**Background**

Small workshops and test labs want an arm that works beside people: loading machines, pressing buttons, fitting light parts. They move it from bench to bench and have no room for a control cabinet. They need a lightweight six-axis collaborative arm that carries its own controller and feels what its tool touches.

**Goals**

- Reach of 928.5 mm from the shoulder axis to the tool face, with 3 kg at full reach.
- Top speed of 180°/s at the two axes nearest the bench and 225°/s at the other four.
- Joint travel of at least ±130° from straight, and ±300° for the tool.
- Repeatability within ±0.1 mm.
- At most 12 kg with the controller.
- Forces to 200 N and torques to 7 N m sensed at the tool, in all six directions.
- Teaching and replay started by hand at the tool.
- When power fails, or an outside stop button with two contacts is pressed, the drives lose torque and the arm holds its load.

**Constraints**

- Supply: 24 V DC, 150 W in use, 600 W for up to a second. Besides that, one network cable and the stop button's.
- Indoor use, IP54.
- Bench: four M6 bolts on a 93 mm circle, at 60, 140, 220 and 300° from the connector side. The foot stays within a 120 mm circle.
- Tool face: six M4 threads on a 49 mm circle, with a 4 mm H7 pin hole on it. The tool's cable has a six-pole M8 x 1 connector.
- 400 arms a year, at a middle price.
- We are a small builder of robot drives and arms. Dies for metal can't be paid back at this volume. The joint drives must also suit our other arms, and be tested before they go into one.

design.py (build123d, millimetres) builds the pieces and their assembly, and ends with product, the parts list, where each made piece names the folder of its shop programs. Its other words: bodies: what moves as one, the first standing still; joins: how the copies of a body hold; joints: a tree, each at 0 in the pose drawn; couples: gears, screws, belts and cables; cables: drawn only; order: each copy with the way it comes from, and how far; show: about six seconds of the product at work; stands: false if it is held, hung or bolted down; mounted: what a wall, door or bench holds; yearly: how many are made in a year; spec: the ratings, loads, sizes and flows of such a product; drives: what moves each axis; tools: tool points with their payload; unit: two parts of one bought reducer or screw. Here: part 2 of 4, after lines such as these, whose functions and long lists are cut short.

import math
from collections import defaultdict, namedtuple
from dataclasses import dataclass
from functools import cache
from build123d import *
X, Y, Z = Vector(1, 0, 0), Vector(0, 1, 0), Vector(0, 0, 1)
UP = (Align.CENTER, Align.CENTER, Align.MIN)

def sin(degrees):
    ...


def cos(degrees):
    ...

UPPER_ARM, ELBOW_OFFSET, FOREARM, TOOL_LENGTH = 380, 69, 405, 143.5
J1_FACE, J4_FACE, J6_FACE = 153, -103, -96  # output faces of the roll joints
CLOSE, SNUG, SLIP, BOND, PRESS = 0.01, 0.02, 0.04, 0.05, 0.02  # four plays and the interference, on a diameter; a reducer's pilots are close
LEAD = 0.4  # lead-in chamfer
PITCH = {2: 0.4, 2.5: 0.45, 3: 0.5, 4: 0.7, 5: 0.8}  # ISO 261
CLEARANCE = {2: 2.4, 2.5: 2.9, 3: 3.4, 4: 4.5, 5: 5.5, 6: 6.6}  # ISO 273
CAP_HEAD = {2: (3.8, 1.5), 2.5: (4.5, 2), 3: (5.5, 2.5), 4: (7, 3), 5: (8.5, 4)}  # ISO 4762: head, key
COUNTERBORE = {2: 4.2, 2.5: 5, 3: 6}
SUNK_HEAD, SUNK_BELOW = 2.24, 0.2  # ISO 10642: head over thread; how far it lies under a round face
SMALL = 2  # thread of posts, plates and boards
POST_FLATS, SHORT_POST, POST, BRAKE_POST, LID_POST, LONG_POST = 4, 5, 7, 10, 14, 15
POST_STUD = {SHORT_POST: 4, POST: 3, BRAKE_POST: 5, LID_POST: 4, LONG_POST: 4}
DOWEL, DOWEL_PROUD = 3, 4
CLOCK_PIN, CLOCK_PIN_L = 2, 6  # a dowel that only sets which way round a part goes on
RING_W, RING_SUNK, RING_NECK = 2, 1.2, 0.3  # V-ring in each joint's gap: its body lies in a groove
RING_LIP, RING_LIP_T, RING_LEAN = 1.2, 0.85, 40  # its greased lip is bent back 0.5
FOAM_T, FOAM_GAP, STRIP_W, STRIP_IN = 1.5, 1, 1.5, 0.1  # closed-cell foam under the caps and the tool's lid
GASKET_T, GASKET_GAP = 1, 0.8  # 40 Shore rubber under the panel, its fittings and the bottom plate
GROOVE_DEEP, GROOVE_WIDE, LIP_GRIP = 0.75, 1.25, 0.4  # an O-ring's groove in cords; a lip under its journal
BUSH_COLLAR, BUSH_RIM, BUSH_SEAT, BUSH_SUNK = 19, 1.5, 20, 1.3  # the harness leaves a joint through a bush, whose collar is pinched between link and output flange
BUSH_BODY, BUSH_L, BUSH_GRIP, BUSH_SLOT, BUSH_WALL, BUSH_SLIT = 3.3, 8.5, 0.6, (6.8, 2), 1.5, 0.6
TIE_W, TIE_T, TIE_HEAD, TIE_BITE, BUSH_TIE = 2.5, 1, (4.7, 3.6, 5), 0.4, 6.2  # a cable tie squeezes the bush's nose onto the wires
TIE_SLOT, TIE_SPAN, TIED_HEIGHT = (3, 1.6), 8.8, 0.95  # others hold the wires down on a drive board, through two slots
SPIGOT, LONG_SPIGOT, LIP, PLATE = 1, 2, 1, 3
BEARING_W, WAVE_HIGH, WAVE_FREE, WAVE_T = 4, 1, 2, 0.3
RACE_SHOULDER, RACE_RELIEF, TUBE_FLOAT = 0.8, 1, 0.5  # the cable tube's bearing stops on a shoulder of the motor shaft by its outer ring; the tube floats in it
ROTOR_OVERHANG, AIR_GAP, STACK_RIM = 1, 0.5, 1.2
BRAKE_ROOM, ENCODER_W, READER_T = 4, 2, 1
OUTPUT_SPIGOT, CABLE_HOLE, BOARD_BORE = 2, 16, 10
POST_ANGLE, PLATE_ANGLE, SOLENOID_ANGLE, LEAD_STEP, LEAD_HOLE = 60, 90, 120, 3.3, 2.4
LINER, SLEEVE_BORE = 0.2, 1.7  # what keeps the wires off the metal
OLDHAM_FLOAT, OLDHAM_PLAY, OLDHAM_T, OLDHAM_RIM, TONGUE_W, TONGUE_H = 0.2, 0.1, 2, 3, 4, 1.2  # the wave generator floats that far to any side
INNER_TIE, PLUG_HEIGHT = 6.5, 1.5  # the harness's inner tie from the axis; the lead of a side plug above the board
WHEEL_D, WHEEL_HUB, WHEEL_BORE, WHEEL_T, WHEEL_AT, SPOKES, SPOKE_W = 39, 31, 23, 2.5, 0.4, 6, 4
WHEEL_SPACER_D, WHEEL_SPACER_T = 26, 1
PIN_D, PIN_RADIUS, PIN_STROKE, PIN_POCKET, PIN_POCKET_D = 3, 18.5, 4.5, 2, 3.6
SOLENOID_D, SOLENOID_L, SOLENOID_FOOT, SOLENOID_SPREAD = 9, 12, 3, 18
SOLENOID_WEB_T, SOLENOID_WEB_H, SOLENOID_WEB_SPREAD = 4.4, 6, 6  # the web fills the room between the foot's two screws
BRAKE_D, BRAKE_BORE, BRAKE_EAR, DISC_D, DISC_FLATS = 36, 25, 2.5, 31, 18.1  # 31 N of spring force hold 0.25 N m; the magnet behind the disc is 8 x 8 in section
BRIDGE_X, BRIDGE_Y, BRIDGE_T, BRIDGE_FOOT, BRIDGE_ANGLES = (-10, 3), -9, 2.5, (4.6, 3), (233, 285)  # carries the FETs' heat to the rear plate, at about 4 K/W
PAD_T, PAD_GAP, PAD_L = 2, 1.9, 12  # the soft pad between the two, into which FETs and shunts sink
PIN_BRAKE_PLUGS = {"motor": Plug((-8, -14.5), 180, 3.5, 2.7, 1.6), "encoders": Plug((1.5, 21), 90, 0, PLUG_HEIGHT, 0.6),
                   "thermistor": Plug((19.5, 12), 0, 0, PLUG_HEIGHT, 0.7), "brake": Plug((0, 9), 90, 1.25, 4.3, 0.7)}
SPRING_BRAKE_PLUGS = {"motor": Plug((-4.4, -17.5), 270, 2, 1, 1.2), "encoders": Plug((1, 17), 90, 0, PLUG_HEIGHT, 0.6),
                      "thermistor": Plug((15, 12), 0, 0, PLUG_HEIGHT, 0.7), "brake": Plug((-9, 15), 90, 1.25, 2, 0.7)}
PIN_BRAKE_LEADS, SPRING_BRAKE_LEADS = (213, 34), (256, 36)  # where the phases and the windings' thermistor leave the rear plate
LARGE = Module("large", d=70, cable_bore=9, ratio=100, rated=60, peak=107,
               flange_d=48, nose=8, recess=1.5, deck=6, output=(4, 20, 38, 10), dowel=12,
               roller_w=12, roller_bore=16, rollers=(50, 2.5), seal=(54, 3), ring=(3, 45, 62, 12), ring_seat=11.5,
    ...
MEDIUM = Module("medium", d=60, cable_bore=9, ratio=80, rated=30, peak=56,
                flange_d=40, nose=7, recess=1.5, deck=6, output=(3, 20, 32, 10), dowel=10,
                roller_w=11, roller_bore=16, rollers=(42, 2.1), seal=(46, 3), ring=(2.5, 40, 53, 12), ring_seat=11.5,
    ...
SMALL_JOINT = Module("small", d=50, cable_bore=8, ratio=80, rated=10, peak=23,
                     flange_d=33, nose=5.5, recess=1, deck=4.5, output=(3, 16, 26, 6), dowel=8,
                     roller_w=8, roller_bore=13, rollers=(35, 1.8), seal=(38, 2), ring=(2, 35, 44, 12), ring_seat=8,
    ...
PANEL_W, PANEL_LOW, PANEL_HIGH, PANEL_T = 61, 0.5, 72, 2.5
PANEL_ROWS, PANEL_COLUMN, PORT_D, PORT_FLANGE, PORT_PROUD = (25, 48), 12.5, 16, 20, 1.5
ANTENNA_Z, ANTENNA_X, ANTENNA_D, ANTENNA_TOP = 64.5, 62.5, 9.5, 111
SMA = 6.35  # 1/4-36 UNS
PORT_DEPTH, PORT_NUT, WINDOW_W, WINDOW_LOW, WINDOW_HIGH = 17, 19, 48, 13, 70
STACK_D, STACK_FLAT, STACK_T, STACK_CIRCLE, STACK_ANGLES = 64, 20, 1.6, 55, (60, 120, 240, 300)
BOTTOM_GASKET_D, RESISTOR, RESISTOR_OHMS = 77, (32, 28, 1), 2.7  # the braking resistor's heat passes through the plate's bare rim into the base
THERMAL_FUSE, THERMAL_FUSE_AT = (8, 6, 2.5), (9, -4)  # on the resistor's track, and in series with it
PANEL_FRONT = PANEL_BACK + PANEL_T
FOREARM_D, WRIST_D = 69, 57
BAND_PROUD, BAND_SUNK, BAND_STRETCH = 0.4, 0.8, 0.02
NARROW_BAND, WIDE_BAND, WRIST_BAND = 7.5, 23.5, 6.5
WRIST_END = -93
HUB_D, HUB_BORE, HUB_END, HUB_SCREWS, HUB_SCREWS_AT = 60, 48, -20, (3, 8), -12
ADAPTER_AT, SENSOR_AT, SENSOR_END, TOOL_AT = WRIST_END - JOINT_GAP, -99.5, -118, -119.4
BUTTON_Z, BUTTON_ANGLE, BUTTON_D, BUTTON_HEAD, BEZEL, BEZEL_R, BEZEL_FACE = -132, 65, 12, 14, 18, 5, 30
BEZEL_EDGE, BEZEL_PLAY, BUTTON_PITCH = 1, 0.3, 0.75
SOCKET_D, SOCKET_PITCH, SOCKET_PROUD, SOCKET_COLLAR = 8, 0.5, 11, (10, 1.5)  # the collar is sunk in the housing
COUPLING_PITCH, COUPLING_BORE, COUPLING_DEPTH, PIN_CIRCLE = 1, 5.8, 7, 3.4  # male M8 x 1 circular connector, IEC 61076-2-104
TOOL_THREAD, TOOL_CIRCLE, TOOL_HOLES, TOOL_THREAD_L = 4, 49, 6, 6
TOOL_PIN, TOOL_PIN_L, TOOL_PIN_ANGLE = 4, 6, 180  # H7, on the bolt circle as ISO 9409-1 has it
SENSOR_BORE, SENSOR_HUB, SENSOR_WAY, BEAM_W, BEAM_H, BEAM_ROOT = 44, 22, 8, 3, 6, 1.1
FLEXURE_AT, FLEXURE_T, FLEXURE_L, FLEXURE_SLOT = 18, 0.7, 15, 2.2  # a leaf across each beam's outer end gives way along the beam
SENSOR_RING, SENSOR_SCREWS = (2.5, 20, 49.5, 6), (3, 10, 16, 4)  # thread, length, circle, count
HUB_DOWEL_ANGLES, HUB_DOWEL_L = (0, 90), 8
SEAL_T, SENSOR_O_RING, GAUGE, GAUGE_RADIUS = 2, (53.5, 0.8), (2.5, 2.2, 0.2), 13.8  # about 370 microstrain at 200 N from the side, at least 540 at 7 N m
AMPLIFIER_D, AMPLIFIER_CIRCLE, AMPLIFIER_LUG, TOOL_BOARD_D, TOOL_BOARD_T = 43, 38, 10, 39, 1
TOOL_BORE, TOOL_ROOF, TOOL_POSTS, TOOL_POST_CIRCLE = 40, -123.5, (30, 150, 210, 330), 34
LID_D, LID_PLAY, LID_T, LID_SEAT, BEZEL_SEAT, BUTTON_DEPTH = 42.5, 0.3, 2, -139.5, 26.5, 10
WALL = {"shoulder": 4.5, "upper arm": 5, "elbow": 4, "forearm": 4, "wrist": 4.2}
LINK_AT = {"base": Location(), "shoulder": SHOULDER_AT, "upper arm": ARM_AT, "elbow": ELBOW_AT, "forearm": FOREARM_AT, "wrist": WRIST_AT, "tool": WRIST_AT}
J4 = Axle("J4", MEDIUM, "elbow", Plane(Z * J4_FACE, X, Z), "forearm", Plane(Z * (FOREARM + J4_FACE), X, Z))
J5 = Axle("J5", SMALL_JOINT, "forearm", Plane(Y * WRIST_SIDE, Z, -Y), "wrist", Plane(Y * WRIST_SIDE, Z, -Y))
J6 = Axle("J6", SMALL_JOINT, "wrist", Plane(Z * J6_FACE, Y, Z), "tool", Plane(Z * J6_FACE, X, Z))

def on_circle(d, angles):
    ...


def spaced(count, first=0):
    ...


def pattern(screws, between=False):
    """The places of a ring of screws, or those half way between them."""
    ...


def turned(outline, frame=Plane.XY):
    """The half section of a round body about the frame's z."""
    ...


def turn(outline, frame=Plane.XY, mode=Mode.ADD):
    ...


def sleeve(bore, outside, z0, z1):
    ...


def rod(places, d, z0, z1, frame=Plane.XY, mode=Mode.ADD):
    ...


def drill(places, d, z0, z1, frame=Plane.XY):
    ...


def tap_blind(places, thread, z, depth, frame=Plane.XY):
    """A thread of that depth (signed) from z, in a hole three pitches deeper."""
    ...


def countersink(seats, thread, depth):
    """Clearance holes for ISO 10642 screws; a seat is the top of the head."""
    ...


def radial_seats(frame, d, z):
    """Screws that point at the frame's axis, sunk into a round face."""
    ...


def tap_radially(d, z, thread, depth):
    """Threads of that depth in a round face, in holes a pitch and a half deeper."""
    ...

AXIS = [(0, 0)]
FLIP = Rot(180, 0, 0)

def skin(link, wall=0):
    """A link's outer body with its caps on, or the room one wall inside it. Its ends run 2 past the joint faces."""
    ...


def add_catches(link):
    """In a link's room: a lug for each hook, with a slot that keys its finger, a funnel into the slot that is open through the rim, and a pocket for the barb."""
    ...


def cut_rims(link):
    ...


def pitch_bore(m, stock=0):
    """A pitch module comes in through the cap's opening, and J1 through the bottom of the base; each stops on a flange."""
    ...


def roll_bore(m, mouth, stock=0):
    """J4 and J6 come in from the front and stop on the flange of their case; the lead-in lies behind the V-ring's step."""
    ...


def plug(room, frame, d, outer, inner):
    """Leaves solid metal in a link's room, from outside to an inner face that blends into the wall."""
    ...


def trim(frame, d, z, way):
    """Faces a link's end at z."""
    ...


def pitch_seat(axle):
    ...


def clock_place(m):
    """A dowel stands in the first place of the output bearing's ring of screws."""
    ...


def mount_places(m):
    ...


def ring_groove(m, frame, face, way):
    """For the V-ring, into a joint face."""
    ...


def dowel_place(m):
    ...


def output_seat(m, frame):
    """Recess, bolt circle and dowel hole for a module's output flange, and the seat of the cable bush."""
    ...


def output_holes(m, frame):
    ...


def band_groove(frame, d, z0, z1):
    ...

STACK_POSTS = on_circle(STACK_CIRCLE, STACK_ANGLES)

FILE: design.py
def hub_outline():
    m, recess = MEDIUM, MEDIUM.flange_d + SLIP
    return [(CABLE_HOLE, -BUSH_SUNK, LEAD), (BUSH_SEAT, -BUSH_SUNK), (BUSH_SEAT, 0), (recess, 0), (recess, m.recess, LEAD), (HUB_D - SLIP, m.recess, LEAD), (HUB_D - SLIP, HUB_END, 1),
            (HUB_BORE, HUB_END, LEAD), (HUB_BORE, -m.deck), (CABLE_HOLE, -m.deck, LEAD)]


HUB_THREAD = (HUB_D - HUB_BORE) / 2 + 1.2  # through the wall


def make_forearm_hub():
    with BuildPart() as hub:
        turn(hub_outline())
        output_holes(MEDIUM, Plane.XY)
        tap_radially(HUB_D, HUB_SCREWS_AT, HUB_SCREWS[0], HUB_THREAD)
    return hub.part


@cache
def forearm_body():
    with BuildPart() as body:
        add(skin("forearm"))
        band_groove(J4.output, FOREARM_D, MEDIUM.recess - WIDE_BAND, MEDIUM.recess + 4)
    return body.part


@cache
def forearm_room(stock=0):
    m, seat = SMALL_JOINT, HUB_D - 2 * stock
    lead = [(seat, 6)] if stock else [(seat, MEDIUM.recess - 0.5), (seat + 1, MEDIUM.recess), (seat + 1, 6)]
    with BuildPart() as room:
        add(skin("forearm", WALL["forearm"]))
        plug(room, J4.output, FOREARM_D + 6, 6, HUB_END - 3)
        turn([(0, -2), (WRIST_D + 4, -2), (WRIST_D + 4, m.nose + 2), (WRIST_D - 2, m.nose + 2), (WRIST_D - 2, m.seat_end + 2), (0, m.seat_end + 2)], J5.case, Mode.SUBTRACT)
        add_catches("forearm")
        turn([(0, HUB_END - 4), (HUB_D - 4, HUB_END - 4), (HUB_D - 4, HUB_END + stock), (seat, HUB_END + stock), *lead, (0, 6)], J4.output)
        turn(pitch_bore(m, stock), J5.case)
    return room.part


def make_forearm():
    with BuildPart() as link:
        add(forearm_body())
        add(forearm_room(), mode=Mode.SUBTRACT)
        cut_rims("forearm")
        trim(J4.output, FOREARM_D + 6, MEDIUM.recess, 1)
        countersink(radial_seats(J4.output, FOREARM_D - 2 * BAND_SUNK, HUB_SCREWS_AT), HUB_SCREWS[0], 5)
        pitch_seat(J5)
    return link.part


WRIST_MOUTH = WRIST_END - J6_FACE
WRIST_BANDS = (SMALL_JOINT.radial_at - WRIST_BAND / 2, WRIST_MOUTH)  # along J6


@cache
def wrist_body():
    with BuildPart() as body:
        add(skin("wrist"))
        band_groove(J6.case, WRIST_D, WRIST_BANDS[0], WRIST_BANDS[0] + WRIST_BAND)
        band_groove(J6.case, WRIST_D, WRIST_BANDS[1] - 4, WRIST_BANDS[1] + WRIST_BAND)
    return body.part


@cache
def wrist_room(stock=0):
    m = SMALL_JOINT
    with BuildPart() as room:
        add(skin("wrist", WALL["wrist"]))
        plug(room, J6.case, WRIST_D + 4, -2, m.flange_end + 3)
        plug(room, J5.output, WRIST_D + 8, 6, -m.deck)
        rod(AXIS, CABLE_HOLE, -m.deck - 1, 6, J5.output)
        add_catches("wrist")
        turn(roll_bore(m, WRIST_MOUTH, stock), J6.case)
    return room.part


def make_wrist():
    with BuildPart() as link:
        add(wrist_body())
        add(wrist_room(), mode=Mode.SUBTRACT)
        cut_rims("wrist")
        trim(J5.output, WRIST_D + 8, SMALL_JOINT.recess, 1)
        trim(J6.case, WRIST_D + 6, WRIST_MOUTH, -1)
        ring_groove(SMALL_JOINT, J6.case, WRIST_MOUTH, 1)
        output_seat(SMALL_JOINT, J5.output)
        countersink(radial_seats(J6.case, WRIST_D - 2 * BAND_SUNK, SMALL_JOINT.radial_at), SMALL_JOINT.radial[0], 4)
    return link.part


@cache
def make_band(d, width):
    bore, outside = (d - 2 * BAND_SUNK) * (1 - BAND_STRETCH), d + 2 * BAND_PROUD
    with BuildPart() as band:
        turn([(bore, 0), (outside, 0, 0.3), (outside, width, 0.3), (bore, width)])
    return band.part


@cache
def make_gap_ring(m):
    """z = 0 is the joint face that it is sunk in."""
    bore, outside, lean = m.gap_ring, m.gap_ring + 2 * RING_W, math.radians(RING_LEAN)
    root, tip = bore + 2 * RING_LIP_T / math.cos(lean), bore + 2 * (RING_NECK + RING_LIP) * math.tan(lean)
    with BuildPart() as ring:
        turn([(bore, RING_SUNK), (outside, RING_SUNK), (outside, RING_NECK), (root, RING_NECK),
              (tip + 2 * RING_LIP_T * math.cos(lean), RING_LIP_T * math.sin(lean) - RING_LIP), (tip, -RING_LIP), (bore, RING_NECK)])
    return ring.part


def bush_nose(grow=0, mode=Mode.ADD):
    SlotOverall(BUSH_SLOT[0] + 2 * (BUSH_WALL + grow), BUSH_SLOT[1] + 2 * (BUSH_WALL + grow), rotation=90, mode=mode)


def make_cable_bush():
    """In the frame of a module's output. It opens at a slit to go round the harness, whose three wires lie side by side in its slot."""
    body, face = CABLE_HOLE + BUSH_GRIP, BUSH_RIM - BUSH_SUNK
    with BuildPart() as bush:
        turn([(0, face), (BUSH_COLLAR, face, 0.3), (BUSH_COLLAR, -BUSH_SUNK), (body, -BUSH_SUNK), (body, -BUSH_BODY, 0.8), (0, -BUSH_BODY)])
        with BuildSketch(Plane.XY.offset(-BUSH_BODY)):
            bush_nose()
        extrude(amount=BUSH_BODY - BUSH_L)
        with BuildSketch(Plane.XY.offset(face)):
            SlotOverall(*BUSH_SLOT, rotation=90)
            Rectangle(BUSH_SLIT, BUSH_COLLAR, align=(Align.CENTER, Align.MIN))
        extrude(amount=-BUSH_L - face, mode=Mode.SUBTRACT)
    return bush.part


def make_bush_tie():
    with BuildPart() as tie:
        with BuildSketch():
            bush_nose(TIE_T - TIE_BITE)
            bush_nose(-TIE_BITE, Mode.SUBTRACT)
        extrude(amount=TIE_W / 2, both=True)
        with Locations((BUSH_SLOT[1] / 2 + BUSH_WALL - TIE_BITE + TIE_HEAD[1] / 2, 0)):
            Box(TIE_HEAD[1], TIE_HEAD[0], TIE_HEAD[2])
    return tie.part


@cache
def make_board_tie(thickness):
    """Round three wires and the web between two slots; z = 0 is the top of the board."""
    web, top = TIE_SPAN - TIE_SLOT[1], 2 * TIED_HEIGHT
    with BuildPart() as tie:
        with BuildSketch(Plane.YZ):
            with Locations((0, (top - thickness) / 2)):
                RectangleRounded(web + 2 * TIE_T, top + thickness + 2 * TIE_T, TIE_T)
                Rectangle(web, top + thickness, mode=Mode.SUBTRACT)
        extrude(amount=TIE_W / 2, both=True)
        with Locations((0, (web + TIE_HEAD[1]) / 2, 0)):
            Box(*TIE_HEAD[::-1], align=UP)
    return tie.part


# ================================================================ made pieces of a module
def keeper_places(m):
    """Two small screws keep the output flange on until the next link is bolted through it."""
    places = pattern(m.output, True)
    return [places[0], places[len(places) // 2]]


def keeper_seat(m):
    return max(m.nose - 4, 2.5)


def output_flange_outline(m):
    spigot, end = m.roller_bore - SLIP, m.nose + OUTPUT_SPIGOT
    return [(m.tube_seat, 0, LEAD), (m.flange_d, 0, LEAD), (m.flange_d, m.nose, LEAD), (spigot, m.nose), (spigot, end, 0.3), (m.tube_seat, end, 0.3)]


@cache
def make_output_flange(m):
    with BuildPart() as flange:
        turn(output_flange_outline(m))
        drill(pattern(m.output), CLEARANCE[m.output[0]], 0, m.nose)
        drill(keeper_places(m), CLEARANCE[SMALL], 0, m.nose)
        drill(keeper_places(m), COUNTERBORE[SMALL], 0, keeper_seat(m))
        drill(dowel_place(m), DOWEL - PRESS, 0, m.nose)
    return flange.part


def cable_tube_outline(m):
    front, body, step = m.tube_seat - SLIP, m.tube_seat + 1, m.nose + OUTPUT_SPIGOT
    bore, journal_at = m.cable_bore + 2 * LINER, m.tube_bearing - TUBE_FLOAT
    return [(bore, 0, 0.2), (front, 0, 0.3), (front, step), (body, step), (body, journal_at), (m.tube_seat, journal_at),
            (m.tube_seat, m.shaft_end, 0.3), (bore, m.shaft_end, 0.2)]


@cache
def make_cable_tube(m):
    with BuildPart() as tube:
        turn(cable_tube_outline(m))
    return tube.part


@cache
def make_clamp_ring(m):
    with BuildPart() as ring:
        turn(sleeve(m.tube_seat + 2, m.boss[0], 0, m.clamp))
        drill(pattern(m.flex), CLEARANCE[m.flex[0]], 0, m.clamp)
    return ring.part


def gear_housing_outline(m):
    return [(m.pilot, m.roller_end, 0.3), (m.d, m.roller_end, 0.3), (m.d, m.spline_at, 0.3), (m.pilot, m.spline_at, 0.3)]


@cache
def make_gear_housing(m):
    with BuildPart() as housing:
        turn(gear_housing_outline(m))
        drill(pattern(m.ring, True), CLEARANCE[m.ring[0]], m.roller_end, m.spline_at)
        if m.radial:
            tap_radially(m.d, m.radial_at, m.radial[0], m.radial_depth)
    return housing.part


def motor_case_outline(m):
    lip, wall, stator, ends = m.shaft_d + 4.5, m.front_bearing + BEARING_W, m.stator[0] + BOND, m.stator[0] - STACK_RIM
    return [(lip, m.case_at + SPIGOT), (m.pilot, m.case_at + SPIGOT), (m.pilot, m.case_at, 0.15), (m.d, m.case_at, 0.3), (m.d, m.flange_end, 0.3),
            (m.body_d, m.flange_end), (m.body_d, m.case_end, 0.3), (stator, m.case_end, 0.3), (stator, m.stack_at), (ends, m.stack_at), (ends, wall),
            (m.race + SNUG, wall, 0.3), (m.race + SNUG, m.front_bearing), (lip, m.front_bearing)]


def ring_thread(m):
    return m.ring_seat + m.ring[1] - m.case_at + 2 * PITCH[m.ring[0]]


def plate_screws(m):
    return on_circle(m.plate_circle, spaced(3, PLATE_ANGLE))


PLATE_THREAD = 6


@cache
def make_motor_case(m):
    with BuildPart() as case:
        turn(motor_case_outline(m))
        tap_blind(pattern(m.ring, True), m.ring[0], m.case_at, ring_thread(m))
        tap_blind(plate_screws(m), SMALL, m.case_end, -PLATE_THREAD)
    return case.part


def ground_seats(m, stock=0):
    """The shaft's journals, k5, and its bore for the cable tube's bearing."""
    return m.shaft_d + PRESS / 2 + 2 * stock, m.tube_race - PRESS / 2 - 2 * stock


def motor_shaft_outline(m, stock=0):
    (journal, steady), collar, rotor = ground_seats(m, stock), m.shaft_d + 2.5, m.rotor_seat - BOND
    front, rotor_at = m.front_bearing + BEARING_W, m.stack_at - ROTOR_OVERHANG
    brake, relief = m.brake_seat + (PRESS if m.pin_brake else -SLIP), m.tube_race - 2 * RACE_SHOULDER
    return [(m.shaft_bore, m.case_at, 0.3), (journal, m.case_at, 0.3), (journal, front), (collar, front), (collar, rotor_at), (rotor, rotor_at),
            (rotor, m.rear_bearing), (journal, m.rear_bearing), (journal, m.back + WHEEL_AT), (brake, m.back + WHEEL_AT),
            (brake, m.encoder_at), (m.encoder_seat - BOND, m.encoder_at), (m.encoder_seat - BOND, m.shaft_end, 0.3),
            (steady, m.shaft_end, 0.3), (steady, m.tube_bearing), (relief, m.tube_bearing),
            (relief, m.tube_bearing - RACE_RELIEF), (m.shaft_bore, m.tube_bearing - RACE_RELIEF)]


def cam_thread(m):
    return 2 * m.cam[0] + 1


@cache
def make_motor_shaft(m):
    with BuildPart() as shaft:
        turn(motor_shaft_outline(m))
        tap_blind(pattern(m.cam), m.cam[0], m.case_at, cam_thread(m))
        if not m.pin_brake:
            with Locations(*[Rot(0, 0, a) * Pos((DISC_FLATS - SLIP) / 2, 0, m.back + WHEEL_AT) for a in spaced(2)]):
                Box(2, m.shaft_d, m.brake_room, align=(Align.MIN, Align.CENTER, Align.MIN), mode=Mode.SUBTRACT)
    return shaft.part


def post_places(m):
    return on_circle(m.post_circle, spaced(3, POST_ANGLE))


def lead_angles(m):
    """The three phases, then the thermistor's twin lead."""
    (phases, thermistor), step = PIN_BRAKE_LEADS if m.pin_brake else SPRING_BRAKE_LEADS, math.degrees(2 * LEAD_STEP / m.lead_circle)
    return [phases - step, phases, phases + step, thermistor]


def lead_places(m):
    return on_circle(m.lead_circle, lead_angles(m))


def plugs_of(m):
    return PIN_BRAKE_PLUGS if m.pin_brake else SPRING_BRAKE_PLUGS


LEAD_COUNTS = {"motor": 3, "encoders": 1, "thermistor": 1, "brake": 2}


def lead_ends(m, name):
    """For each lead of a plug: where it enters the mouth, and where its line meets the circle on which it passes the board's rim."""
    plug, count, ends = plugs_of(m)[name], LEAD_COUNTS[name], []
    out = Vector(cos(plug.angle), sin(plug.angle))
    for k in range(count):
        mouth = Vector(plug.mouth) + Z.cross(out) * (k - (count - 1) / 2) * plug.pitch
        ends.append((mouth, mouth + out * (math.sqrt((m.board[0] / 2 - 0.5) ** 2 - mouth.cross(out).length ** 2) - mouth.dot(out))))
    return ends


def tie_places(m):
    return [(m.outer_tie, 0), (-INNER_TIE, 0)]


def tie_slots(m):
    return [(x, side * TIE_SPAN / 2) for x, _ in tie_places(m) for side in (-1, 1)]


def bridge_screws():
    return on_circle(LARGE.post_circle, BRIDGE_ANGLES)


def plate_threads(m):
    return post_places(m) + (solenoid_screws() + bridge_screws()) * m.pin_brake


def solenoid_screws():
    return on_circle(LARGE.post_circle, [SOLENOID_ANGLE - SOLENOID_SPREAD, SOLENOID_ANGLE + SOLENOID_SPREAD])


PIN_PLACE = on_circle(2 * PIN_RADIUS, [SOLENOID_ANGLE])


def rear_plate_outline(m):
    lip, race, boss, spigot = m.shaft_d + 4, m.race + SNUG, m.race + 2, m.stator[0] + BOND - SNUG
    return [(race, m.rear_bearing, 0.3), (boss, m.rear_bearing), (boss, m.case_end - SPIGOT), (spigot, m.case_end - SPIGOT, 0.3), (spigot, m.case_end),
            (m.body_d, m.case_end), (m.body_d, m.back, 0.3), (lip, m.back), (lip, m.back - LIP), (race, m.back - LIP)]


@cache
def make_rear_plate(m):
    with BuildPart() as plate:
        turn(rear_plate_outline(m))
        drill(plate_screws(m), CLEARANCE[SMALL], m.case_end, m.back)
        drill(plate_threads(m), SMALL, m.case_end - SPIGOT, m.back)
        drill(lead_places(m), LEAD_HOLE, m.case_end - SPIGOT, m.back)
        if m.pin_brake:
            drill(PIN_PLACE, PIN_POCKET_D, m.back - PIN_POCKET, m.back)
    return plate.part


def make_brake_wheel():
    with BuildPart() as wheel:
        with BuildSketch() as star:
            Circle(WHEEL_HUB / 2)
            with PolarLocations(WHEEL_D / 4, SPOKES, 180 / SPOKES):
                Rectangle(WHEEL_D / 2, SPOKE_W)
            fillet(star.vertices(), 0.5)
            Circle(WHEEL_BORE / 2, mode=Mode.SUBTRACT)
        extrude(amount=WHEEL_T)
    return wheel.part


def make_wheel_spacer():
    """Lies behind the brake wheel, which it keeps within 0.1 of the shaft's shoulder."""
    with BuildPart() as spacer:
        turn(sleeve(LARGE.brake_seat + 0.3, WHEEL_SPACER_D, 0, WHEEL_SPACER_T))
    return spacer.part


BRIDGE_TOP = LARGE.board_at - LARGE.back - PAD_GAP


def bridge_foot():
    with BuildSketch(mode=Mode.PRIVATE) as foot:
        SlotArc(Edge.make_circle(LARGE.post_circle / 2, start_angle=BRIDGE_ANGLES[0], end_angle=BRIDGE_ANGLES[1]), BRIDGE_FOOT[0])
    return foot.sketch


def bridge_table():
    with BuildSketch(mode=Mode.PRIVATE) as table:
        with Locations((BRIDGE_X[0], BRIDGE_Y)):
            Rectangle(BRIDGE_X[1] - BRIDGE_X[0], LARGE.post_circle, align=(Align.MIN, Align.MAX))
        Circle((LARGE.post_circle + BRIDGE_FOOT[0]) / 2, mode=Mode.INTERSECT)
        fillet(table.vertices().group_by(Axis.Y)[-1], 1)
    return table.sketch


def make_heat_bridge():
    """Stands on the rear plate outside the brake wheel, and reaches in over wheel and encoder ring to under the FETs."""
    with BuildPart() as bridge:
        extrude(bridge_table(), BRIDGE_TOP, dir=Z)
        drill(AXIS, LARGE.post_circle - BRIDGE_FOOT[0], 0, BRIDGE_TOP - BRIDGE_T)
        extrude(bridge_foot(), BRIDGE_FOOT[1], dir=Z)
        drill(bridge_screws(), CLEARANCE[SMALL], 0, BRIDGE_FOOT[1])
    return bridge.part


@cache
def make_drive_board(m):
    d, thickness = m.board
    with BuildPart() as board:
        with BuildSketch():
            Circle(d / 2)
            Circle(BOARD_BORE / 2, mode=Mode.SUBTRACT)
            with Locations(*tie_slots(m)):
                RectangleRounded(*TIE_SLOT, 0.5, mode=Mode.SUBTRACT)
            for name, plug in plugs_of(m).items():
                if name == "brake" and m.pin_brake:
                    with Locations(Rot(0, 0, SOLENOID_ANGLE) * Pos(PIN_RADIUS + SOLENOID_D, 0)):
                        SlotCenterToCenter(2 * SOLENOID_D, SOLENOID_D + 1, mode=Mode.SUBTRACT)
                else:
                    with Locations(*[Pos(rim) * Rot(0, 0, plug.angle) * Pos(4, 0) for _, rim in lead_ends(m, name)]):
                        SlotCenterToCenter(9, plug.d + 2.4, mode=Mode.SUBTRACT)
        extrude(amount=thickness)
        drill(post_places(m), SMALL + 0.2, 0, thickness)
    return board.part


# ================================================================ bought pieces of a module
def roller_track(m):
    """The rollers' circle, the middle of the bearing, and half the height of a roller. Each raceway keeps 1.2 or more from the screw holes."""
    return m.rollers[0], (m.nose + m.seal[1] + m.roller_end) / 2, m.rollers[1]


def o_ring_bore(m):
    return m.pilot + 0.5


def spigot_groove(m):
    """Outside and depth of the groove round a spigot."""
    return o_ring_bore(m) + 2 * GROOVE_WIDE * m.cord, GROOVE_DEEP * m.cord


@cache
def make_roller_outer_ring(m):
    circle, middle, half = roller_track(m)
    bore, seal_floor, spigot, (groove, deep) = circle + 0.5, m.nose + m.seal[1], m.pilot - CLOSE, spigot_groove(m)
    with BuildPart() as ring:
        turn([(m.seal[0], m.nose), (m.d, m.nose, 0.5), (m.d, m.roller_end, 0.3), (groove, m.roller_end), (groove, m.roller_end - deep), (spigot, m.roller_end - deep),
              (spigot, m.roller_end + LONG_SPIGOT, 0.3), (m.pilot - 2.5, m.roller_end + LONG_SPIGOT), (m.pilot - 2.5, m.roller_end), (bore, m.roller_end), (bore, middle + half), (bore + 2 * half, middle),
              (bore, middle - half), (bore, seal_floor), (m.seal[0], seal_floor)])
        drill(mount_places(m), m.ring[0], m.nose, m.roller_end)
        drill(clock_place(m), CLOCK_PIN - PRESS, m.nose, m.nose + CLOCK_PIN_L / 2)
        drill(pattern(m.ring, True), CLEARANCE[m.ring[0]], m.nose, m.roller_end)
        drill(pattern(m.ring, True), CAP_HEAD[m.ring[0]][0] + 0.3, m.nose, m.ring_seat)
    return ring.part


@cache
def make_roller_inner_ring(m):
    circle, middle, half = roller_track(m)
    land, journal_end, spigot = circle - 0.5, m.nose + m.seal[1] + 0.3, m.roller_bore + 1.5
    with BuildPart() as ring:  # the row of crossed rollers is one ridge
        turn([(m.roller_bore, m.nose, 0.5), (m.flange_d, m.nose, 0.3), (m.flange_d, journal_end), (land, journal_end), (land, middle - half), (circle, middle - half),
              (circle + 2 * half, middle), (circle, middle + half), (land, middle + half), (land, m.roller_end), (spigot, m.roller_end),
              (spigot, m.roller_end + LONG_SPIGOT - 0.2, 0.2), (m.roller_bore, m.roller_end + LONG_SPIGOT - 0.2)])
        drill(pattern(m.output), m.output[0], m.nose, m.roller_end)
        drill(keeper_places(m), SMALL, m.nose, m.roller_end)
        drill(pattern(m.flex), m.flex[0], m.nose + 1.5, m.roller_end)
    return ring.part


@cache
def make_lip_seal(m):
    (outside, width), lip = m.seal, m.flange_d
    with BuildPart() as seal:
        turn([(lip + 1, 0), (outside, 0), (outside, width), (outside - 1.6, width), (outside - 1.6, 0.8), (lip + 2, 0.8), (lip + 1.2, width - 0.3), (lip - LIP_GRIP, width - 0.7)])
    return seal.part


@cache
def make_flexspline(m):
    d, wall, low, (boss, thick) = 0.993 * m.teeth_d, 0.01 * m.teeth_d, m.roller_end, m.boss
    with BuildPart() as cup:  # the teeth are a plain band
        turn([(m.roller_bore + 1.5 + CLOSE, low), (boss, low), (boss, low + 0.4), (d - wall, low + 0.4, 1.5), (d - wall, m.spline_at - 1), (d, m.spline_at),
              (d, m.case_at), (d - 3 * wall, m.case_at), (d - 3 * wall, low + 0.4 + wall, 1.2), (boss, low + 0.4 + wall), (boss, low + thick), (m.roller_bore + 1.5 + CLOSE, low + thick)])
        drill(pattern(m.flex), CLEARANCE[m.flex[0]], low, low + thick)
    return cup.part


@cache
def make_circular_spline(m):
    bore, spigot, (groove, deep) = 1.002 * m.teeth_d, m.pilot - CLOSE, spigot_groove(m)
    with BuildPart() as ring:  # the teeth are a plain bore
        turn([(bore, m.spline_at - LONG_SPIGOT), (spigot, m.spline_at - LONG_SPIGOT, 0.3), (spigot, m.spline_at + deep), (groove, m.spline_at + deep), (groove, m.spline_at),
              (m.d - 0.2, m.spline_at, 0.3), (m.d - 0.2, m.case_at, 0.3), (groove, m.case_at), (groove, m.case_at - deep), (spigot, m.case_at - deep),
              (spigot, m.case_at + SPIGOT - 0.1, 0.1), (bore, m.case_at + SPIGOT - 0.1)])
        drill(pattern(m.ring, True), CLEARANCE[m.ring[0]], m.spline_at, m.case_at)
    return ring.part


def cam_seat(m):
    """The front of the wave generator's hub, where the heads of its screws bear."""
    return m.case_at - m.cam[1] + 2 * m.cam[0]


def cam_hub_d(m):
    return m.cam[2] + 2 * m.cam[0] + 1


def cam_front(m):
    return m.spline_at + 0.3


def tongues(m, angle, z0, z1, play=0, mode=Mode.ADD):
    """Two tongues of the Oldham ring, or with play the slots that they slide in."""
    inner, outer = cam_hub_d(m) / 2 + (0.1 if play else 2 * OLDHAM_FLOAT), cam_hub_d(m) / 2 + OLDHAM_RIM + (0.5 if play else -0.2)
    with Locations(*[Rot(0, 0, a) * Pos((inner + outer) / 2, 0, z0) for a in spaced(2, angle)]):
        Box(outer - inner, TONGUE_W + play, z1 - z0, align=UP, mode=mode)

@cache
def make_cam_hub(m):
    """Screwed to the motor shaft. Its flange drives the Oldham ring, and its collar keeps the cam on."""
    d, front, flange, seat = cam_hub_d(m), cam_seat(m), cam_front(m) - OLDHAM_T - 2 * OLDHAM_PLAY, ground_seats(m)[0] + CLOSE
    collar = m.case_at - 0.3 + OLDHAM_PLAY
    with BuildPart() as hub:  # its snap ring is drawn as part of the collar
        turn([(m.shaft_bore - 0.2, front), (d + 2 * OLDHAM_RIM, front, 0.3), (d + 2 * OLDHAM_RIM, flange), (d, flange), (d, collar), (m.shaft_d + 3, collar),
              (m.shaft_d + 3, m.case_at + SPIGOT), (m.shaft_d + 2.5, m.front_bearing), (seat, m.front_bearing, 0.2), (seat, m.case_at), (m.shaft_bore - 0.2, m.case_at)])
        tongues(m, 45, front, flange, SNUG, Mode.SUBTRACT)
        drill(pattern(m.cam), CLEARANCE[m.cam[0]], front, m.case_at)
    return hub.part


@cache
def make_oldham_ring(m):
    rear = cam_front(m) - OLDHAM_PLAY
    with BuildPart() as ring:
        turn(sleeve(cam_hub_d(m) + 2 * OLDHAM_FLOAT, cam_hub_d(m) + 2 * OLDHAM_RIM, rear - OLDHAM_T, rear))
        tongues(m, 45, rear - OLDHAM_T - TONGUE_H, rear - OLDHAM_T)
        tongues(m, 135, rear, rear + TONGUE_H)
    return ring.part


@cache
def make_wave_generator(m):
    """Floats on its hub, so that the mesh centres it."""
    front, rear, balls, bore = cam_front(m), m.case_at - 0.3, 0.85 * m.teeth_d, cam_hub_d(m) + 2 * OLDHAM_FLOAT
    with BuildPart() as cam:  # the oval of a few tenths is round
        turn([(bore, front), (0.955 * m.teeth_d, front, 0.3), (0.955 * m.teeth_d, rear, 0.3), (bore, rear)])
        turn(sleeve(balls - 0.05 * m.teeth_d, balls + 0.05 * m.teeth_d, front, front + 1), mode=Mode.SUBTRACT)
        tongues(m, 135, front, front + TONGUE_H, SNUG, Mode.SUBTRACT)
    return cam.part


@cache
def make_o_ring(bore, cord):
    with BuildPart() as ring:
        Torus((bore + cord) / 2, cord / 2)
    return ring.part


@cache
def make_stator(m):
    outside, bore, stack, _ = m.stator
    with BuildPart() as stator:
        turn([(bore, 0), (outside, 0, 0.3), (outside, stack, 0.3), (bore, stack)])
        with Locations((0, 0, stack / 2)):
            with PolarLocations(bore / 2, 18):
                Box(2, 1.2, stack, mode=Mode.SUBTRACT)
    return stator.part


@cache
def make_windings(m):
    outside, bore, stack, end = m.stator
    outer, inner = outside - 2 * STACK_RIM, bore + 2.6
    with BuildPart() as windings:
        turn([(inner, 0), (inner, -end, 0.4), (outer, -end, 0.4), (outer, 0)])
        turn([(inner, stack), (inner, stack + end, 0.4), (outer, stack + end, 0.4), (outer, stack)])
    return windings.part


@cache
def make_rotor(m):
    _, bore, stack, _ = m.stator
    with BuildPart() as rotor:
        turn([(m.rotor_seat, -ROTOR_OVERHANG, 0.3), (bore - 2 * AIR_GAP, -ROTOR_OVERHANG), (bore - 2 * AIR_GAP, stack + ROTOR_OVERHANG), (m.rotor_seat, stack + ROTOR_OVERHANG)])
        with Locations((0, 0, stack / 2)):
            with PolarLocations(bore / 2 - AIR_GAP, 20):
                Box(2, 0.5, stack + 2 * ROTOR_OVERHANG, mode=Mode.SUBTRACT)
    return rotor.part


def ball_row(bore, outside, play=0, mode=Mode.ADD):
    with Locations((0, 0, BEARING_W / 2)):
        Torus((bore + outside) / 4, (outside - bore) / 8 + play, mode=mode)


@cache
def make_inner_ring(bore, outside):
    land = (bore + outside) / 2 - 0.6
    with BuildPart() as ring:  # the balls are one ridge
        turn([(bore, 0, 0.3), (land, 0), (land, BEARING_W), (bore, BEARING_W, 0.3)])
        ball_row(bore, outside)
    return ring.part


@cache
def make_outer_ring(bore, outside):
    land = (bore + outside) / 2 + 0.2
    with BuildPart() as ring:
        turn([(land, 0), (outside, 0, 0.3), (outside, BEARING_W, 0.3), (land, BEARING_W)])
        ball_row(bore, outside, 0.02, Mode.SUBTRACT)
    return ring.part


@cache
def make_wave_washer(race):
    wave = (WAVE_HIGH - WAVE_T) / 2
    edges = [Edge.make_spline([(d / 2 * cos(a), d / 2 * sin(a), wave + wave * cos(3 * a)) for a in spaced(36)], periodic=True) for d in (race - 3.2, race - 0.6)]
    with BuildPart() as washer:
        extrude(Face.make_surface_from_curves(*edges), WAVE_T, dir=Z)
    return washer.part


def make_friction_ring():
    with BuildPart() as ring:  # a waved spring strip that slips at its rated torque; it is drawn as the room that it fills
        turn(sleeve(LARGE.brake_seat, WHEEL_BORE + PRESS, 0, WHEEL_T))
    return ring.part


def make_solenoid():
    """Stands on the rear plate; its foot lies outside the brake wheel, and a web carries a spoke's blow down to it."""
    top, circle = BRAKE_ROOM + SOLENOID_L, LARGE.post_circle
    with BuildPart() as solenoid:
        for spread, height in ((SOLENOID_SPREAD, SOLENOID_FOOT), (SOLENOID_WEB_SPREAD, SOLENOID_WEB_H)):
            with BuildSketch():
                SlotArc(Edge.make_circle(circle / 2, start_angle=SOLENOID_ANGLE - spread, end_angle=SOLENOID_ANGLE + spread), SOLENOID_WEB_T)
            extrude(amount=height)
        rod(PIN_PLACE, SOLENOID_D, BRAKE_ROOM, top)
        drill(PIN_PLACE, PIN_D + 0.1, BRAKE_ROOM, BRAKE_ROOM + 1)
        drill(PIN_PLACE, PIN_D + 1.6, BRAKE_ROOM + 1, top - 1)
        drill(solenoid_screws(), CLEARANCE[SMALL], 0, SOLENOID_FOOT)
    return solenoid.part


def make_brake_pin():
    """Drawn in, as it is under power."""
    top = BRAKE_ROOM + SOLENOID_L - 1
    with BuildPart() as pin:
        with Locations(*PIN_PLACE):
            add(Solid.revolve(turned([(0, BRAKE_ROOM - 0.5), (PIN_D, BRAKE_ROOM - 0.5, 0.4), (PIN_D, BRAKE_ROOM + 1 + PIN_STROKE), (PIN_D + 1.5, BRAKE_ROOM + 1 + PIN_STROKE),
                                      (PIN_D + 1.5, top), (0, top)]), 360, Axis.Z))
    return pin.part


def make_spring_brake():
    """From the rear plate up: friction plate, the disc's slot, armature, and the magnet with coil and springs."""
    m, slot = SMALL_JOINT, DISC_D + 0.5
    high, floor, bore = m.brake_room + ENCODER_W, m.brake_room - 0.3, m.brake_seat + 1
    with BuildPart() as brake:  # the armature's stroke of 0.15 lies inside the bought brake and is no joint
        turn([(22, 0), (BRAKE_D, 0), (BRAKE_D, high, 0.3), (BRAKE_BORE, high), (BRAKE_BORE, floor), (bore, floor), (bore, 4), (22, 4), (22, 2.4), (slot, 2.4), (slot, 1), (22, 1)])
        with BuildSketch():
            with PolarLocations(m.post_circle / 2 - 1.2, 3, POST_ANGLE):
                SlotCenterToCenter(2.4, 4.6)
            Circle(BRAKE_D / 2 - 0.5, mode=Mode.SUBTRACT)
        extrude(amount=BRAKE_EAR)
        drill(post_places(m), SMALL + 0.2, 0, BRAKE_EAR)
        drill(on_circle(BRAKE_D, lead_angles(m)), LEAD_HOLE + 1.2, 0, high)
    return brake.part


def make_brake_disc():
    """Slides on two flats of the motor shaft."""
    with BuildPart() as disc:
        turn([(0, WHEEL_AT), (21.5, WHEEL_AT), (21.5, 1.15), (DISC_D, 1.15), (DISC_D, 2.25), (21.5, 2.25), (21.5, 3.5), (0, 3.5)])
        with BuildSketch():
            Circle(SMALL_JOINT.brake_seat / 2)
            Rectangle(DISC_FLATS, BRAKE_D, mode=Mode.INTERSECT)
        extrude(amount=4, mode=Mode.SUBTRACT)
    return disc.part


def make_thermal_pad():
    with BuildPart() as pad:
        with Locations((BRIDGE_X[0], BRIDGE_Y)):
            Box(BRIDGE_X[1] - BRIDGE_X[0], PAD_L, PAD_T, align=(Align.MIN, Align.MAX, Align.MIN))
    return pad.part


def make_sector_pad(thickness, first, last):
    """Lies on the spring brake's back, between two arms of the encoder reader."""
    with BuildPart() as pad:
        revolve(turned(sleeve(BRAKE_BORE, BRAKE_D, 0, thickness), Plane.XY.rotated((0, 0, first))), Axis.Z, last - first)
    return pad.part


@cache
def make_encoder_ring(bore, outside):
    with BuildPart() as ring:
        turn([(bore, 0, 0.3), (outside, 0), (outside, ENCODER_W), (bore, ENCODER_W)])
    return ring.part


def motor_ring_d(m):
    return m.encoder_seat + 4


@cache
def make_reader(m):
    """Reads both rings; its three collars carry the drive board."""
    with BuildPart() as reader:
        with BuildSketch():
            Circle(motor_ring_d(m) / 2)
            if m.pin_brake:
                with Locations((0, BRIDGE_Y + 0.5)):
                    Rectangle(m.d, m.d, align=(Align.CENTER, Align.MAX), mode=Mode.SUBTRACT)
            with PolarLocations(m.post_circle / 4, 3, POST_ANGLE):
                SlotCenterToCenter(m.post_circle / 2, 4.4)
            Circle(BOARD_BORE / 2, mode=Mode.SUBTRACT)
        extrude(amount=READER_T)
        rod(post_places(m), 4, READER_T, m.board_at - m.reader_at)
        drill(post_places(m), SMALL + 0.2, 0, m.board_at - m.reader_at)
    return reader.part


# ================================================================ tool end
def adapter_outline():
    m, recess, spigot = SMALL_JOINT, SMALL_JOINT.flange_d + SLIP, SENSOR_BORE - SLIP
    return [(CABLE_HOLE, J6_FACE - BUSH_SUNK, LEAD), (BUSH_SEAT, J6_FACE - BUSH_SUNK), (BUSH_SEAT, J6_FACE), (recess, J6_FACE), (recess, ADAPTER_AT, LEAD),
            (WRIST_D, ADAPTER_AT, 0.3), (WRIST_D, SENSOR_AT, 0.3), (spigot, SENSOR_AT), (spigot, J6_FACE - m.deck, 0.3), (CABLE_HOLE, J6_FACE - m.deck, LEAD)]


BEAM_TOP, HUB_FOOT, SENSOR_SCREW_SEAT = SENSOR_END + BEAM_H, TOOL_AT - SPIGOT, SENSOR_END + 3
AMPLIFIER_POSTS = on_circle(AMPLIFIER_CIRCLE, spaced(4, 45))
AMPLIFIER_AT = BEAM_TOP + SHORT_POST + TOOL_BOARD_T
SENSOR_PIN, HUB_DOWELS = pattern(SENSOR_RING, True)[:1], on_circle(SENSOR_SCREWS[2], HUB_DOWEL_ANGLES)
HUB_DOWEL_PROUD = HUB_FOOT - TOOL_ROOF
# Each gauge has two grids. On each beam the gauges on top and underneath are one full bridge, and those on its flanks another: eight signals for the six loads
GAUGE_SEATS = [Rot(0, 0, a) * Pos(GAUGE_RADIUS, 0, SENSOR_END + BEAM_H / 2) * Rot(roll, 0, 0) * Pos(0, 0, (BEAM_W if roll % 180 else BEAM_H) / 2)
               for roll in spaced(4) for a in spaced(4)]
LID_POSTS = on_circle(TOOL_POST_CIRCLE, TOOL_POSTS)
LID_AT, TOOL_BOARD_AT = LID_SEAT - FOAM_GAP - LID_T, TOOL_ROOF - LID_POST - TOOL_BOARD_T
BOARD_SPACER = TOOL_BOARD_AT - LID_AT - LID_T
SENSOR_GROOVE = sum(SENSOR_O_RING), GROOVE_WIDE * SENSOR_O_RING[1], GROOVE_DEEP * SENSOR_O_RING[1]  # circle, width, depth
TOOL_FACE_HOLES, TOOL_PIN_PLACE = on_circle(TOOL_CIRCLE, spaced(TOOL_HOLES, 30)), on_circle(TOOL_CIRCLE, [TOOL_PIN_ANGLE])
BUTTON_FRAMES = [Plane(Z * BUTTON_Z, Z.cross(way), way) for way in (X * cos(a) + Y * sin(a) for a in (-BUTTON_ANGLE, BUTTON_ANGLE))]
SOCKET_FRAME, SOCKET_SEAT = Plane(Z * BUTTON_Z, Y, X), WRIST_D / 2 - SOCKET_COLLAR[1]


def make_sensor_adapter():
    circle, wide, deep = SENSOR_GROOVE
    with BuildPart() as adapter:
        turn(adapter_outline())
        turn(sleeve(circle - wide, circle + wide, SENSOR_AT, SENSOR_AT + deep), mode=Mode.SUBTRACT)
        output_holes(SMALL_JOINT, J6.output)
        drill(pattern(SENSOR_RING), SENSOR_RING[0], SENSOR_AT, ADAPTER_AT)
        drill(SENSOR_PIN, CLOCK_PIN + SNUG, SENSOR_AT, SENSOR_AT + CLOCK_PIN_L / 2 + 0.5)
    return adapter.part


def sensor_outline():
    return [(SENSOR_WAY, BEAM_TOP, LEAD), (SENSOR_BORE, BEAM_TOP), (SENSOR_BORE, SENSOR_AT, LEAD), (WRIST_D, SENSOR_AT, 0.3), (WRIST_D, SENSOR_END, 0.3),
            (SENSOR_HUB, SENSOR_END), (SENSOR_HUB, HUB_FOOT, 0.3), (SENSOR_WAY, HUB_FOOT, LEAD)]


@cache
def sensor_windows():
    with BuildSketch(Plane.XY.offset(SENSOR_END)) as windows:
        Rectangle(2 * FLEXURE_AT, 2 * FLEXURE_AT)
        Circle(SENSOR_HUB / 2 + 0.5, mode=Mode.SUBTRACT)
        Rectangle(WRIST_D, BEAM_W, mode=Mode.SUBTRACT)
        Rectangle(BEAM_W, WRIST_D, mode=Mode.SUBTRACT)
        with PolarLocations(SENSOR_BORE / 2 - 0.5, 4, 45):
            Circle(AMPLIFIER_LUG / 2, mode=Mode.SUBTRACT)
        fillet(windows.vertices(), BEAM_ROOT)
    return windows.sketch


@cache
def flexure_slots():
    with BuildSketch(Plane.XY.offset(SENSOR_END)) as slots:
        with PolarLocations(FLEXURE_AT + FLEXURE_T + FLEXURE_SLOT / 2, 4):
            SlotOverall(FLEXURE_L, FLEXURE_SLOT, rotation=90)
    return slots.sketch


def make_sensor_body():
    """A hub with four gauged beams, which end on flexures in the ring; four lugs of the ring carry the amplifier."""
    with BuildPart() as body:
        turn(sensor_outline())
        extrude(sensor_windows(), BEAM_H, dir=Z, mode=Mode.SUBTRACT)
        extrude(flexure_slots(), BEAM_H, dir=Z, mode=Mode.SUBTRACT)
        drill(pattern(SENSOR_RING), CLEARANCE[SENSOR_RING[0]], SENSOR_END, SENSOR_AT)
        drill(pattern(SENSOR_RING), COUNTERBORE[SENSOR_RING[0]], SENSOR_END, SENSOR_SCREW_SEAT)
        drill(pattern(SENSOR_SCREWS, True), SENSOR_SCREWS[0], HUB_FOOT, BEAM_TOP)
        drill(HUB_DOWELS, DOWEL - PRESS, HUB_FOOT, BEAM_TOP)
        drill(SENSOR_PIN, CLOCK_PIN, SENSOR_AT - CLOCK_PIN_L / 2, SENSOR_AT)  # H7 for the dowel's m6
        drill(AMPLIFIER_POSTS, SMALL, SENSOR_END, BEAM_TOP)
    return body.part


def make_gauge():
    with BuildPart() as gauge:
        Box(*GAUGE, align=UP)
    return gauge.part


def make_sensor_seal():
    with BuildPart() as seal:
        turn(sleeve(SENSOR_BORE, WRIST_D - 1.5, 0, SEAL_T))
    return seal.part


def tool_housing_outline():
    pilot = SENSOR_HUB + SLIP
    return [(SENSOR_WAY, HUB_FOOT, LEAD), (pilot, HUB_FOOT), (pilot, TOOL_AT, 0.3), (WRIST_D, TOOL_AT, 0.3), (WRIST_D, -TOOL_LENGTH, 0.5), (LID_D, -TOOL_LENGTH, 0.3),
            (LID_D, LID_SEAT), (TOOL_BORE, LID_SEAT), (TOOL_BORE, TOOL_ROOF), (SENSOR_WAY, TOOL_ROOF, LEAD)]


def make_tool_housing():
    with BuildPart() as housing:
        turn(tool_housing_outline())
        drill(pattern(SENSOR_SCREWS, True), CLEARANCE[SENSOR_SCREWS[0]], TOOL_ROOF, TOOL_AT)
        drill(HUB_DOWELS, DOWEL + SNUG, TOOL_ROOF, TOOL_AT)
        drill(LID_POSTS, SMALL, TOOL_ROOF, TOOL_AT)
        drill(TOOL_PIN_PLACE, TOOL_PIN, -TOOL_LENGTH, TOOL_PIN_L - TOOL_LENGTH)
        tap_blind(TOOL_FACE_HOLES, TOOL_THREAD, -TOOL_LENGTH, TOOL_THREAD_L)
        for frame in BUTTON_FRAMES:
            with BuildSketch(frame.offset(BEZEL_SEAT)):
                RectangleRounded(BEZEL + BEZEL_PLAY, BEZEL + BEZEL_PLAY, BEZEL_R)
            extrude(amount=3, mode=Mode.SUBTRACT)
            drill(AXIS, BUTTON_D, TOOL_BORE / 2 - 2, WRIST_D / 2, frame)
        drill(AXIS, SOCKET_D, TOOL_BORE / 2 - 1, WRIST_D / 2, SOCKET_FRAME)
        drill(AXIS, SOCKET_COLLAR[0] + 0.2, SOCKET_SEAT, WRIST_D / 2, SOCKET_FRAME)
    return housing.part


def make_bezel():
    with BuildPart() as bezel:
        with BuildSketch():
            RectangleRounded(BEZEL, BEZEL, BEZEL_R)
        extrude(amount=BEZEL_FACE - BEZEL_SEAT)
        chamfer(bezel.edges().group_by(Axis.Z)[-1], BEZEL_EDGE)
        Hole(BUTTON_D / 2 + 0.1)
    return bezel.part


def make_tool_lid():
    with BuildPart() as lid:
        rod(AXIS, LID_D - LID_PLAY, 0, LID_T)
        countersink([Pos(x, y) * FLIP for x, y in LID_POSTS], SMALL, LID_T)
    return lid.part


def make_lid_gasket():
    with BuildPart() as gasket:
        turn(sleeve(LID_D - LID_PLAY - 2 * RING_W, LID_D - LID_PLAY, 0, FOAM_T))
    return gasket.part


def round_board(d, thickness, holes, bore=0):
    with BuildPart() as board:
        rod(AXIS, d, 0, thickness)
        drill(holes, SMALL + 0.2, 0, thickness)
        if bore:
            drill(AXIS, bore, 0, thickness)
    return board.part


def make_amplifier_board():
    """Its parts face the beams, so it is fitted upside down."""
    return round_board(AMPLIFIER_D, TOOL_BOARD_T, [(x, -y) for x, y in AMPLIFIER_POSTS], SENSOR_WAY + 2)


def make_tool_board():
    return round_board(TOOL_BOARD_D, TOOL_BOARD_T, LID_POSTS)


@cache
def make_stack_board():
    """The outline of the control board and of the power board: flat toward the panel."""
    with BuildPart() as board:
        add(round_board(STACK_D, STACK_T, STACK_POSTS))
        split(bisect_by=Plane.YZ.offset(STACK_FLAT), keep=Keep.BOTTOM)
    return board.part


# ================================================================ bought fittings
def hexagon(flats, z0, z1, mode=Mode.ADD):
    extrude(Face(Wire.make_polygon([(x, y, z0) for x, y in on_circle(flats / cos(30), spaced(6))])), z1 - z0, dir=Z, mode=mode)


@cache
def make_cap_screw(thread, length):
    head, key = CAP_HEAD[thread]
    with BuildPart() as screw:
        turn([(0, -length), (thread, -length, 0.12 * thread), (thread, 0), (head, 0), (head, thread, 0.1 * thread), (0, thread)])
        hexagon(key, 0.45 * thread, thread, Mode.SUBTRACT)
    return screw.part


@cache
def make_sunk_screw(thread, length):
    head = SUNK_HEAD * thread
    with BuildPart() as screw:
        turn([(0, -length), (thread, -length, 0.1 * thread), (thread, (thread - head) / 2), (head, 0), (0, 0)])
        hexagon(0.65 * thread, -0.44 * thread, 0, Mode.SUBTRACT)
    return screw.part


@cache
def make_dowel(length, d=DOWEL):
    with BuildPart() as pin:
        turn([(0, 0), (d, 0, 0.3), (d, length, 0.3), (0, length)])
    return pin.part


def post_floor(length):
    return max(length - 6, 1)


@cache
def make_post(length):
    with BuildPart() as post:
        hexagon(POST_FLATS, 0, length)
        drill(AXIS, SMALL, post_floor(length), length)
        rod(AXIS, SMALL, -POST_STUD[length], 0)
    return post.part


@cache
def make_sleeve(bore, outside, length):
    with BuildPart() as tube:
        turn(sleeve(bore, outside, 0, length))
    return tube.part


def make_liner(hole, length):
    return make_sleeve(hole - 2 * LINER - BOND, hole - BOND, length)


@cache
def make_nut(thread, flats):
    with BuildPart() as nut:
        hexagon(flats, -2, 0)
        drill(AXIS, thread, -2, 0)
    return nut.part


@cache
def make_button_body(barrel, head, high, depth):
    with BuildPart() as body:
        turn([(0, -depth), (barrel, -depth, 0.4), (barrel, 0), (head, 0), (head, high, 0.5), (barrel - 1, high), (barrel - 1, -1.5), (0, -1.5)])
        with Locations((0, 0, -depth)):
            with GridLocations(4, 0, 2, 1):
                Box(0.5, 2, 2, align=(Align.CENTER, Align.CENTER, Align.MAX))
    return body.part


@cache
def make_button_cap(barrel, high):
    with BuildPart() as button:  # at rest; its stroke lies inside the bought switch and is no joint
        turn([(0, -0.5), (barrel - 1.1, -0.5), (barrel - 1.1, high + 0.2, 0.4), (0, high + 0.2)])
    return button.part


def port_shell():
    turn([(0, -PORT_DEPTH), (PORT_D, -PORT_DEPTH, 0.5), (PORT_D, 0), (PORT_FLANGE, 0), (PORT_FLANGE, PORT_PROUD, 0.6), (0, PORT_PROUD)])


@cache
def make_round_socket(contacts, contact_d, circle):
    with BuildPart() as socket:
        port_shell()
        drill(AXIS, PORT_D - 4, -7, PORT_PROUD)
        rod(AXIS, PORT_D - 7, -7, -2)
        drill(on_circle(circle, spaced(contacts)), contact_d, -7, -2)
    return socket.part


def make_network_socket():
    with BuildPart() as socket:
        port_shell()
        with BuildSketch(Plane.XY.offset(PORT_PROUD)):  # RJ45, IEC 60603-7
            Rectangle(11.9, 6.9)
            with Locations((0, -4.2)):
                Rectangle(4.1, 3)
        extrude(amount=-13, mode=Mode.SUBTRACT)
    return socket.part


SMA_NUT, SMA_FLANGE, SMA_OUT, SMA_IN, SMA_SEAT = 8, 10.5, 7, 7.5, PANEL_T + GASKET_GAP


def make_antenna_socket():
    with BuildPart() as socket:
        turn([(0, -SMA_IN), (3, -SMA_IN), (3, -SMA_SEAT - 2), (SMA, -SMA_SEAT - 2), (SMA, -SMA_SEAT - 0.8), (SMA_FLANGE, -SMA_SEAT - 0.8), (SMA_FLANGE, -SMA_SEAT), (SMA, -SMA_SEAT),
              (SMA, SMA_OUT, 0.4), (0, SMA_OUT)])
        hexagon(SMA_NUT, -SMA_SEAT - 2, -SMA_SEAT)
    return socket.part


def make_antenna_elbow():
    """Screws onto the socket; z points away from the panel."""
    corner = ANTENNA_X - PANEL_FRONT
    with BuildPart() as elbow:
        hexagon(SMA_NUT, 3, 10.5)
        rod(AXIS, 6, 10.5, corner - 3.5)
        with Locations((0, 0, corner)):
            Box(7, 7, 7)
        drill(AXIS, SMA, 3, SMA_OUT)
    return elbow.part


def make_antenna_whip():
    high = ANTENNA_TOP - ANTENNA_Z - 3.5
    with BuildPart() as whip:
        with BuildSketch(Plane.XZ):
            with BuildLine():
                Polyline((0, high), (0, 0), (ANTENNA_D / 2 - 0.5, 0))
                Spline((ANTENNA_D / 2 - 0.5, 0), (ANTENNA_D / 2, 12), (ANTENNA_D / 2 - 1, 30), (2, high - 2))
                TangentArc((0, high), (2, high - 2), tangent=(1, 0))
            make_face()
        revolve(axis=Axis.Z)
    return whip.part


def make_tool_socket():
    """The tool's cable screws onto its outer end."""
    face, tip, (collar, thick) = SOCKET_SEAT, WRIST_D / 2 + SOCKET_PROUD, SOCKET_COLLAR
    with BuildPart() as socket:
        turn([(0, TOOL_BORE / 2), (SOCKET_D, TOOL_BORE / 2, 0.4), (SOCKET_D, face), (collar, face), (collar, face + thick, 0.3), (SOCKET_D, face + thick), (SOCKET_D, tip, 0.5),
              (COUPLING_BORE, tip), (COUPLING_BORE, tip - COUPLING_DEPTH), (0, tip - COUPLING_DEPTH)])
        rod(AXIS + on_circle(PIN_CIRCLE, spaced(5)), 0.6, tip - COUPLING_DEPTH, tip - 2)
    return socket.part


def make_braking_resistor():
    with BuildPart() as resistor:
        with BuildSketch():
            RectangleRounded(*RESISTOR[:2], 2)
        extrude(amount=RESISTOR[2])
        Hole((SMALL + 0.2) / 2)
        with Locations((*THERMAL_FUSE_AT, RESISTOR[2])):
            Box(*THERMAL_FUSE, align=UP)
    return resistor.part


# ================================================================ putting it together
PLACES, BODIES, JOINS, SCREWS = defaultdict(list), {link: [] for link in LINK_AT}, [], {}
UNITS = {}  # a joint's copies that its drive, couple and brake name
FRICTION_RINGS = {LARGE: "Friction ring", MEDIUM: "Light friction ring"}


def fit(piece, body, *places):
    """Books copies of a piece on a body, and gives their names."""
    names = [f"{piece}-{len(PLACES[piece]) + k + 1}" for k in range(len(places))]
    PLACES[piece] += places
    BODIES.setdefault(body, []).extend(names)
    return names


def join(a, b, how):
    JOINS.append([a[0], b[0], how])


def point(at, *local):
    return [round(v, 4) + 0 for v in (at * Pos(*local)).position]


def way(at, local=Z):
    return [round(v, 6) + 0 for v in (at * Pos(local)).position - at.position]


def put(copies, at, local, travel):
    """A step of the order: the copies come from that side of the frame."""
    return {"put": copies, "from": way(at, local), "travel": travel}


def group(name, steps, at, local, travel):
    return [{"group": name, "steps": steps}, put([f"@{name}"], at, local, travel)]


def seats(at, places, z, heads=1):
    """Seats on a face at z; heads: the side, along the frame's z, on which the heads lie."""
    return [at * Pos(x, y, z) * (Location() if heads > 0 else FLIP) for x, y in places]


def screws(body, places, thread, length, sunk=False, travel=0):
    """Books parallel screws, and gives the step that drives them."""
    name = f"{'Countersunk' if sunk else 'Cap'} screw M{thread}x{length}"
    SCREWS[name] = f"{'ISO10642' if sunk else 'ISO4762'} M{thread}x{length}"
    return put(fit(name, body, *places), places[0], Z, travel or length + 10)


def radial_screws(body, at, frame, d, z, screw):
    return [screws(body, [at * seat], *screw, sunk=True) for seat in radial_seats(frame, d, z)]


def bearing(number, at, inner_body, outer_body):
    return fit(f"Bearing {number} inner ring", inner_body, at) + fit(f"Bearing {number} outer ring", outer_body, at)


def case_of(axle):
    return LINK_AT[axle.holder] * axle.case.location


def output_of(axle):
    return LINK_AT[axle.carried] * axle.output.location
